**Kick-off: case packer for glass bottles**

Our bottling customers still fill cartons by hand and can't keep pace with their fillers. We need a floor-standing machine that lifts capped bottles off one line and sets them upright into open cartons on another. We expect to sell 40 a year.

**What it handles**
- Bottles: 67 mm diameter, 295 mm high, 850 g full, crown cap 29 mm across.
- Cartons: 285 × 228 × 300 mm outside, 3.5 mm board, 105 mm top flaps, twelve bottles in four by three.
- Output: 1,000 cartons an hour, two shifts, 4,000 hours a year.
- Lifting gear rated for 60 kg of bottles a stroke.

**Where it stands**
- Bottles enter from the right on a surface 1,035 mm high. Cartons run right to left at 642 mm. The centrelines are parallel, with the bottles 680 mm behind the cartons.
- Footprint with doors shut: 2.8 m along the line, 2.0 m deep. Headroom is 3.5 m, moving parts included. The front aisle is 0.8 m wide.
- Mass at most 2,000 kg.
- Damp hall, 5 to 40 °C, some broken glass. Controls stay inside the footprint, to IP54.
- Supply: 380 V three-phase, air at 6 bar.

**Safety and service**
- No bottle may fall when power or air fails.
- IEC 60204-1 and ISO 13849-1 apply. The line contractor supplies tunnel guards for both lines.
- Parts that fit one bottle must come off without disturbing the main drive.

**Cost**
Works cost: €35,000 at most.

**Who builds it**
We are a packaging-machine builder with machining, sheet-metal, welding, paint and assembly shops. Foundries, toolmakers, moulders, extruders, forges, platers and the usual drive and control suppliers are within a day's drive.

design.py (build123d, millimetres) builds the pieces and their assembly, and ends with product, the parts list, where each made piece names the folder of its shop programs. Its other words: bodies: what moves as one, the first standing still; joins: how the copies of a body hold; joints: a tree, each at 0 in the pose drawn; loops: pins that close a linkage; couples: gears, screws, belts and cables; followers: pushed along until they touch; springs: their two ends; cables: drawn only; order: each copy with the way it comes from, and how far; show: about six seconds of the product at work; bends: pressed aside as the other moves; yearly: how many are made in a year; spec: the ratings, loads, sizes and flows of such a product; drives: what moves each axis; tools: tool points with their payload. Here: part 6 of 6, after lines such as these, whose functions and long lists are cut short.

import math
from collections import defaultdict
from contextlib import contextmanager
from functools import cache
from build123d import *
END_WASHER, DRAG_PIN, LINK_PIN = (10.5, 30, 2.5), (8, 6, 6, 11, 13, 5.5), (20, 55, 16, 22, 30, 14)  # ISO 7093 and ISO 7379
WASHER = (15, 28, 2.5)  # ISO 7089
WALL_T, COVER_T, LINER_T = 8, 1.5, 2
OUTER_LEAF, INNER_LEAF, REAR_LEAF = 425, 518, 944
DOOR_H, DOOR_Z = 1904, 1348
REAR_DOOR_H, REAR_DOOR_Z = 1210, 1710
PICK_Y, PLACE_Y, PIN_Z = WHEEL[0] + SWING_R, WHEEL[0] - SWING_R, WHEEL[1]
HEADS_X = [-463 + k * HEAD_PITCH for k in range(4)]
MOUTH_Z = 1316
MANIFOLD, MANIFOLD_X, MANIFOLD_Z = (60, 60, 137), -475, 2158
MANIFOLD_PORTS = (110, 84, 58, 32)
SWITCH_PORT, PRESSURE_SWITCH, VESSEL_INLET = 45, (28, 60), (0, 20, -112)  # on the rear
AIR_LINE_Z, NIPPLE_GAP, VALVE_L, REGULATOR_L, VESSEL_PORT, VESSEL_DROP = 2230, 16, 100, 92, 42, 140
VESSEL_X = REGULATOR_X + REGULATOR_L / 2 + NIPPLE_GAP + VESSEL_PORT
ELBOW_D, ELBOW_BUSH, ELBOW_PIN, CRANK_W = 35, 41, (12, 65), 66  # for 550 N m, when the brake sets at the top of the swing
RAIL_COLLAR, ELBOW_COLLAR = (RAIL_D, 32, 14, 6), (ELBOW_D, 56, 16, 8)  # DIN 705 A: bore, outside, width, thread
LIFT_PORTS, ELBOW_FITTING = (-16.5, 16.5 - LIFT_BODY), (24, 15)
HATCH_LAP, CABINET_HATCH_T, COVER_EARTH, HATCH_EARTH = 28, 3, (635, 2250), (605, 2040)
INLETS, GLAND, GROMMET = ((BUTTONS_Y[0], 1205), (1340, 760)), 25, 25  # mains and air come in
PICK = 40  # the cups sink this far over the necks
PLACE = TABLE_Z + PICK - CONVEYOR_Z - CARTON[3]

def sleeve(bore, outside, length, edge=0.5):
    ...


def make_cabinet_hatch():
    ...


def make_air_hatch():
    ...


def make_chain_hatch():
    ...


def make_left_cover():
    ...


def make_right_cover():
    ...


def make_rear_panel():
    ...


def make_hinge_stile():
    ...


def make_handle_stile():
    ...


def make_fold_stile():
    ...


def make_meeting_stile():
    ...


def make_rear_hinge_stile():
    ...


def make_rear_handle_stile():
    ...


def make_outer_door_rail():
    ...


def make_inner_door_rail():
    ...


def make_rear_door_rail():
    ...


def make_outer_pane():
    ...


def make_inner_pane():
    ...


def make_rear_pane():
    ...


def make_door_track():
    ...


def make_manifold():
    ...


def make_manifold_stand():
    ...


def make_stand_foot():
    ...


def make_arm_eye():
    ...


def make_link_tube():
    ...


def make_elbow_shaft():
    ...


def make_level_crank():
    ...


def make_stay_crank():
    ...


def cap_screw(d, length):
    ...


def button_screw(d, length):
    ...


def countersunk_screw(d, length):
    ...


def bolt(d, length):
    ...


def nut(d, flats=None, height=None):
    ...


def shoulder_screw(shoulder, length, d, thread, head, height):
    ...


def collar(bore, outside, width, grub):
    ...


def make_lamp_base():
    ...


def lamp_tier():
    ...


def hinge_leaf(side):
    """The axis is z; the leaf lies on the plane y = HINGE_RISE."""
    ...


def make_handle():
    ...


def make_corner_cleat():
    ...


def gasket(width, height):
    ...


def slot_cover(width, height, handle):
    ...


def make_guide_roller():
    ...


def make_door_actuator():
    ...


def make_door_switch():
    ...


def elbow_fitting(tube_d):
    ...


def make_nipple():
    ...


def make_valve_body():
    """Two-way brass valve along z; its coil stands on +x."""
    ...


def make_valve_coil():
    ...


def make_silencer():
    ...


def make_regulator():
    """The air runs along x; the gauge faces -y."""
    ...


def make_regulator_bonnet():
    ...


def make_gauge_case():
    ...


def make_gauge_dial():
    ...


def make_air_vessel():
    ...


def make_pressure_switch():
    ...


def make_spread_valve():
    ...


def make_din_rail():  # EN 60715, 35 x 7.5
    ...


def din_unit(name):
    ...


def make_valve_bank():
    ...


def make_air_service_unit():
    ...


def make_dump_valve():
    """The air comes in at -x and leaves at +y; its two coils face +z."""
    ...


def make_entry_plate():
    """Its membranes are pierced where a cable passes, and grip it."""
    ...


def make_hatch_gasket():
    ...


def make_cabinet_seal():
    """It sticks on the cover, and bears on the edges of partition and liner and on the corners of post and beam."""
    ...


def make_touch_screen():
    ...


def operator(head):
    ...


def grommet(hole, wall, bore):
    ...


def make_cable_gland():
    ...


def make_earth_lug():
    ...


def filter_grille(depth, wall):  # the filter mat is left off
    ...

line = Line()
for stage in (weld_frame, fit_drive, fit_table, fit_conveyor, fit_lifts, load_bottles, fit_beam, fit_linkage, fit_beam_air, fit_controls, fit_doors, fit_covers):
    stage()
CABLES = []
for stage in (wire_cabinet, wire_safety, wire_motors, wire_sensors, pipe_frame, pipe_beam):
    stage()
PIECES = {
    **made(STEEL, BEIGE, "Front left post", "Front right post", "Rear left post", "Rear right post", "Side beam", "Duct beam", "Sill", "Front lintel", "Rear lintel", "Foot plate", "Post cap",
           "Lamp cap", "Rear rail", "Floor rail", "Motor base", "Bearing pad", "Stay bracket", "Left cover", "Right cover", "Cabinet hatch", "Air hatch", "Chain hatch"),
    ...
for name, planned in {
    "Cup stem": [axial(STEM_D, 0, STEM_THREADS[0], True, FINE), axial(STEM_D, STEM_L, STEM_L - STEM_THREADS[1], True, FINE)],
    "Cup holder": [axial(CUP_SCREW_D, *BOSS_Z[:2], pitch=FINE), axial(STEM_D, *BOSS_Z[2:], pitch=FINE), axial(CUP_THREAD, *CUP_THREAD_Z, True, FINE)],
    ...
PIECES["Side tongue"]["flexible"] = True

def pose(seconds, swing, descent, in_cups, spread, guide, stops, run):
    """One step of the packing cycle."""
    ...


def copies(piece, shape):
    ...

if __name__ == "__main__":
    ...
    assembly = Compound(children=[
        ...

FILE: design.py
        *copies("Link tube", make_link_tube()),  # Link tube
        *copies("Arm eye", make_arm_eye()),  # Arm eye
        *copies("Level crank", make_level_crank()),  # Level crank
        *copies("Elbow shaft", make_elbow_shaft()),  # Elbow shaft
        *copies("Stay crank", make_stay_crank()),  # Stay crank
        *copies("Spring pin", sleeve(7, *ELBOW_PIN)),  # Spring pin
        *copies("Elbow collar", collar(*ELBOW_COLLAR)),  # Elbow collar
        *copies("Washer", sleeve(*WASHER, 0)),  # Washer
        *copies("Bolt M14x35", bolt(14, 35)),  # Bolt M14x35
        *copies("Link pin", shoulder_screw(*LINK_PIN)),  # Link pin
        *copies("Bolt M6x45", bolt(6, 45)),  # Bolt M6x45
        *copies("Nut M6", nut(6)),  # Nut M6
        *copies("Stand foot", make_stand_foot()),  # Stand foot
        *copies("Manifold stand", make_manifold_stand()),  # Manifold stand
        *copies("Manifold", make_manifold()),  # Manifold
        *copies("Hose elbow", elbow_fitting(12)),  # Hose elbow
        *copies("Pressure switch", make_pressure_switch()),  # Pressure switch
        *copies("Nipple", make_nipple()),  # Nipple
        *copies("Valve body", make_valve_body()),  # Valve body
        *copies("Vent coil", make_valve_coil()),  # Vent coil
        *copies("Fill coil", make_valve_coil()),  # Fill coil
        *copies("Silencer", make_silencer()),  # Silencer
        *copies("Check valve", make_nipple()),  # Check valve
        *copies("Regulator", make_regulator()),  # Regulator
        *copies("Regulator bonnet", make_regulator_bonnet()),  # Regulator bonnet
        *copies("Gauge case", make_gauge_case()),  # Gauge case
        *copies("Gauge dial", make_gauge_dial()),  # Gauge dial
        *copies("Air vessel", make_air_vessel()),  # Air vessel
        *copies("Spread valve", make_spread_valve()),  # Spread valve
        *copies("DIN rail", make_din_rail()),  # DIN rail
        *copies("Button screw M5x8", button_screw(5, 8)),  # Button screw M5x8
        *copies("Main inverter", din_unit("Main inverter")),  # Main inverter
        *copies("Table inverter", din_unit("Table inverter")),  # Table inverter
        *copies("Conveyor inverter", din_unit("Conveyor inverter")),  # Conveyor inverter
        *copies("Braking resistor", din_unit("Braking resistor")),  # Braking resistor
        *copies("Breakers", din_unit("Breakers")),  # Breakers
        *copies("Contactors", din_unit("Contactors")),  # Contactors
        *copies("Safety relay", din_unit("Safety relay")),  # Safety relay
        *copies("Power supply", din_unit("Power supply")),  # Power supply
        *copies("PLC", din_unit("PLC")),  # PLC
        *copies("Terminals", din_unit("Terminals")),  # Terminals
        *copies("Earth lug", make_earth_lug()),  # Earth lug
        *copies("Screw M6x8", cap_screw(6, 8)),  # Screw M6x8
        *copies("Valve bank", make_valve_bank()),  # Valve bank
        *copies("Air service unit", make_air_service_unit()),  # Air service unit
        *copies("Dump valve", make_dump_valve()),  # Dump valve
        *copies("Screw M5x25", cap_screw(5, 25)),  # Screw M5x25
        *copies("Entry plate", make_entry_plate()),  # Entry plate
        *copies("Hinge stile", make_hinge_stile()),  # Hinge stile
        *copies("Corner cleat", make_corner_cleat()),  # Corner cleat
        *copies("Outer door rail", make_outer_door_rail()),  # Outer door rail
        *copies("Outer pane", make_outer_pane()),  # Outer pane
        *copies("Outer gasket", gasket(OUTER_LEAF, DOOR_H)),  # Outer gasket
        *copies("Handle stile", make_handle_stile()),  # Handle stile
        *copies("Outer slot cover", slot_cover(OUTER_LEAF, DOOR_H, True)),  # Outer slot cover
        *copies("Handle", make_handle()),  # Handle
        *copies("Screw M6x60", cap_screw(6, 60)),  # Screw M6x60
        *copies("Door actuator", make_door_actuator()),  # Door actuator
        *copies("Screw M5x16", cap_screw(5, 16)),  # Screw M5x16
        *copies("Fold stile", make_fold_stile()),  # Fold stile
        *copies("Inner door rail", make_inner_door_rail()),  # Inner door rail
        *copies("Inner pane", make_inner_pane()),  # Inner pane
        *copies("Inner gasket", gasket(INNER_LEAF, DOOR_H)),  # Inner gasket
        *copies("Meeting stile", make_meeting_stile()),  # Meeting stile
        *copies("Inner slot cover", slot_cover(INNER_LEAF, DOOR_H, False)),  # Inner slot cover
        *copies("Guide roller", make_guide_roller()),  # Guide roller
        *copies("Hinge leaf", hinge_leaf(-1)),  # Hinge leaf
        *copies("Hinge flap", hinge_leaf(1)),  # Hinge flap
        *copies("Countersunk M6x14", countersunk_screw(6, 14)),  # Countersunk M6x14
        *copies("Door track", make_door_track()),  # Door track
        *copies("Button screw M6x16", button_screw(6, 16)),  # Button screw M6x16
        *copies("Door switch", make_door_switch()),  # Door switch
        *copies("Rear hinge stile", make_rear_hinge_stile()),  # Rear hinge stile
        *copies("Rear door rail", make_rear_door_rail()),  # Rear door rail
        *copies("Rear pane", make_rear_pane()),  # Rear pane
        *copies("Rear gasket", gasket(REAR_LEAF, REAR_DOOR_H)),  # Rear gasket
        *copies("Rear handle stile", make_rear_handle_stile()),  # Rear handle stile
        *copies("Rear slot cover", slot_cover(REAR_LEAF, REAR_DOOR_H, True)),  # Rear slot cover
        *copies("Left cover", make_left_cover()),  # Left cover
        *copies("Stop button", operator(40)),  # Stop button
        *copies("Touch screen", make_touch_screen()),  # Touch screen
        *copies("Isolator", operator(56)),  # Isolator

        *copies("Reset button", operator(32)),  # Reset button
        *copies("Cabinet fan", filter_grille(60, COVER_T)),  # Cabinet fan
        *copies("Cable gland", make_cable_gland()),  # Cable gland
        *copies("Gland nut", nut(GLAND, 32, 6)),  # Gland nut
        *copies("Grommet", grommet(GROMMET, COVER_T, 12.5)),  # Grommet
        *copies("Button screw M6x12", button_screw(6, 12)),  # Button screw M6x12
        *copies("Cabinet seal", make_cabinet_seal()),  # Cabinet seal
        *copies("Chain hatch", make_chain_hatch()),  # Chain hatch
        *copies("Air hatch", make_air_hatch()),  # Air hatch
        *copies("Right cover", make_right_cover()),  # Right cover
        *copies("Hatch gasket", make_hatch_gasket()),  # Hatch gasket
        *copies("Cabinet hatch", make_cabinet_hatch()),  # Cabinet hatch
        *copies("Cabinet filter", filter_grille(18, CABINET_HATCH_T)),  # Cabinet filter
        *copies("Button screw M6x20", button_screw(6, 20)),  # Button screw M6x20
        *copies("Rear panel", make_rear_panel()),  # Rear panel
        *copies("Lamp base", make_lamp_base()),  # Lamp base
        *copies("Green light", lamp_tier()),  # Green light
        *copies("Amber light", lamp_tier()),  # Amber light
        *copies("Red light", lamp_tier()),  # Red light
        *copies("Screw M5x12", cap_screw(5, 12)),  # Screw M5x12
    ])

product = {
    "name": "Case packer for glass bottles",
    "yearly": 40,
    "pieces": PIECES,
    "bodies": dict(line.bodies),
    # Screws and nuts on the beam, the linkage, the guide frame and the shafts are set with thread locker; pipe threads, cup stems and cup screws with thread sealant.
    "joins": line.joins,
    "joints": line.joints,
    "loops": line.loops,
    "couples": line.couples,
    "followers": line.followers,
    "bends": line.bends,
    "springs": line.springs,
    "drives": line.drives,
    "tools": [{"on": "Beam tube-1", "at": [sum(HEADS_X) / 4, PICK_Y, MOUTH_Z], "payload_kg": 60}],
    # 380 V, 3 x 16 A: inlet, isolator, breakers, two contactors in series, three inverters.
    #   Main inverter 9.5 A: main motor 6.8 A (4 x 2.5), its encoder (8 x 0.25, screened) and the braking resistor.
    #   The brake (3 x 1) is fed behind both contactors, through a relay that the main inverter switches.
    #   Table inverter 2.3 A: table motor 1.6 A (4 x 1.5). Conveyor inverter 3 A: conveyor motor 2 A (4 x 1.5).
    #   Earth: from the mains cable to the earth terminals; from there a lug each on the wall, on the cover that carries the isolator and on the cabinet's hatch, and the fourth core of each motor's cable.
    # 24 V, 5 A from the power supply, through the terminals: PLC, touch screen, safety relay, cabinet fan.
    #   PLC outputs: valve bank, fill and vent coils and spread valve (12 x 0.5 along the linkage), tower lamp; a bus to the inverters.
    #   PLC inputs (3 x 0.34 each), two end switches, two reed switches each on the lift and the spread,
    #   which must report before the beam sinks, and the cups' pressure switch, which must report before it rises. Without air, it stops the machine.
    #   Twelve cups that land on crowns take 840 N off the chains: the main inverter's torque window sees that and stops the descent.
    #   Four stop buttons, four door switches and two limit switches open the safety relay on two channels; terminals take the switches of the line's tunnel guards.
    #   The relay sets safe torque off, drops the contactors, which sets the brake, and drops the dump valve.
    # Air, 6 bar: service unit, dump valve, then the valve bank (lifts, gate, clamp) and one hose to the beam; 2 bar for the cups.
    #   When the air is dumped, pilot check valves hold the guide frame, and the check valve and the two closed valves keep the cups filled.
    "cables": CABLES,
    "order": line.order,
    "show": [
        pose(0.7, 0, PICK, PICK, 0, 1, 0, 0.7),  # the cups sink over the necks
        pose(0.3, 0, 0, PICK, 0, 1, 0, 0.7),  # and lift the bottles out of the lanes
        pose(0.9, 60, 0, PICK, 0, 0, 0, 0.7),  # up the sprockets, while the guide frame enters the cartons; the table waits until the bottles are above its queue
        pose(0.9, 120, 0, PICK, 1, 0, 0, 1.6),  # over the top, while the heads spread
        pose(0.9, 180, 0, PICK, 1, 0, 0, 2.5),
        pose(1.1, 180, PLACE, PICK, 1, 0, 0, 2.5),  # down into the cartons
        pose(1.1, 180, 0, PICK - PLACE, 1, 0, 0, 2.5),  # the cups vent and rise
        pose(0.7, 180, 0, PICK - PLACE, 1, 1, 1, 2.5),  # the guide frame lifts and the stops open
    ],
    "spec": {"grams": 1630000, "volts": 380, "watts": 4500,
             "flows": [{"of": "air", "bar": 2, "bore": 6, "in": [MANIFOLD_X + VESSEL_X, PICK_Y + VESSEL_INLET[1] + ELBOW_FITTING[1], AIR_LINE_Z + VESSEL_INLET[2]],
                        "out": [MANIFOLD_X, PICK_Y - MANIFOLD[1] / 2 - ELBOW_FITTING[1], MANIFOLD_Z + MANIFOLD_PORTS[-1]]}]},
}
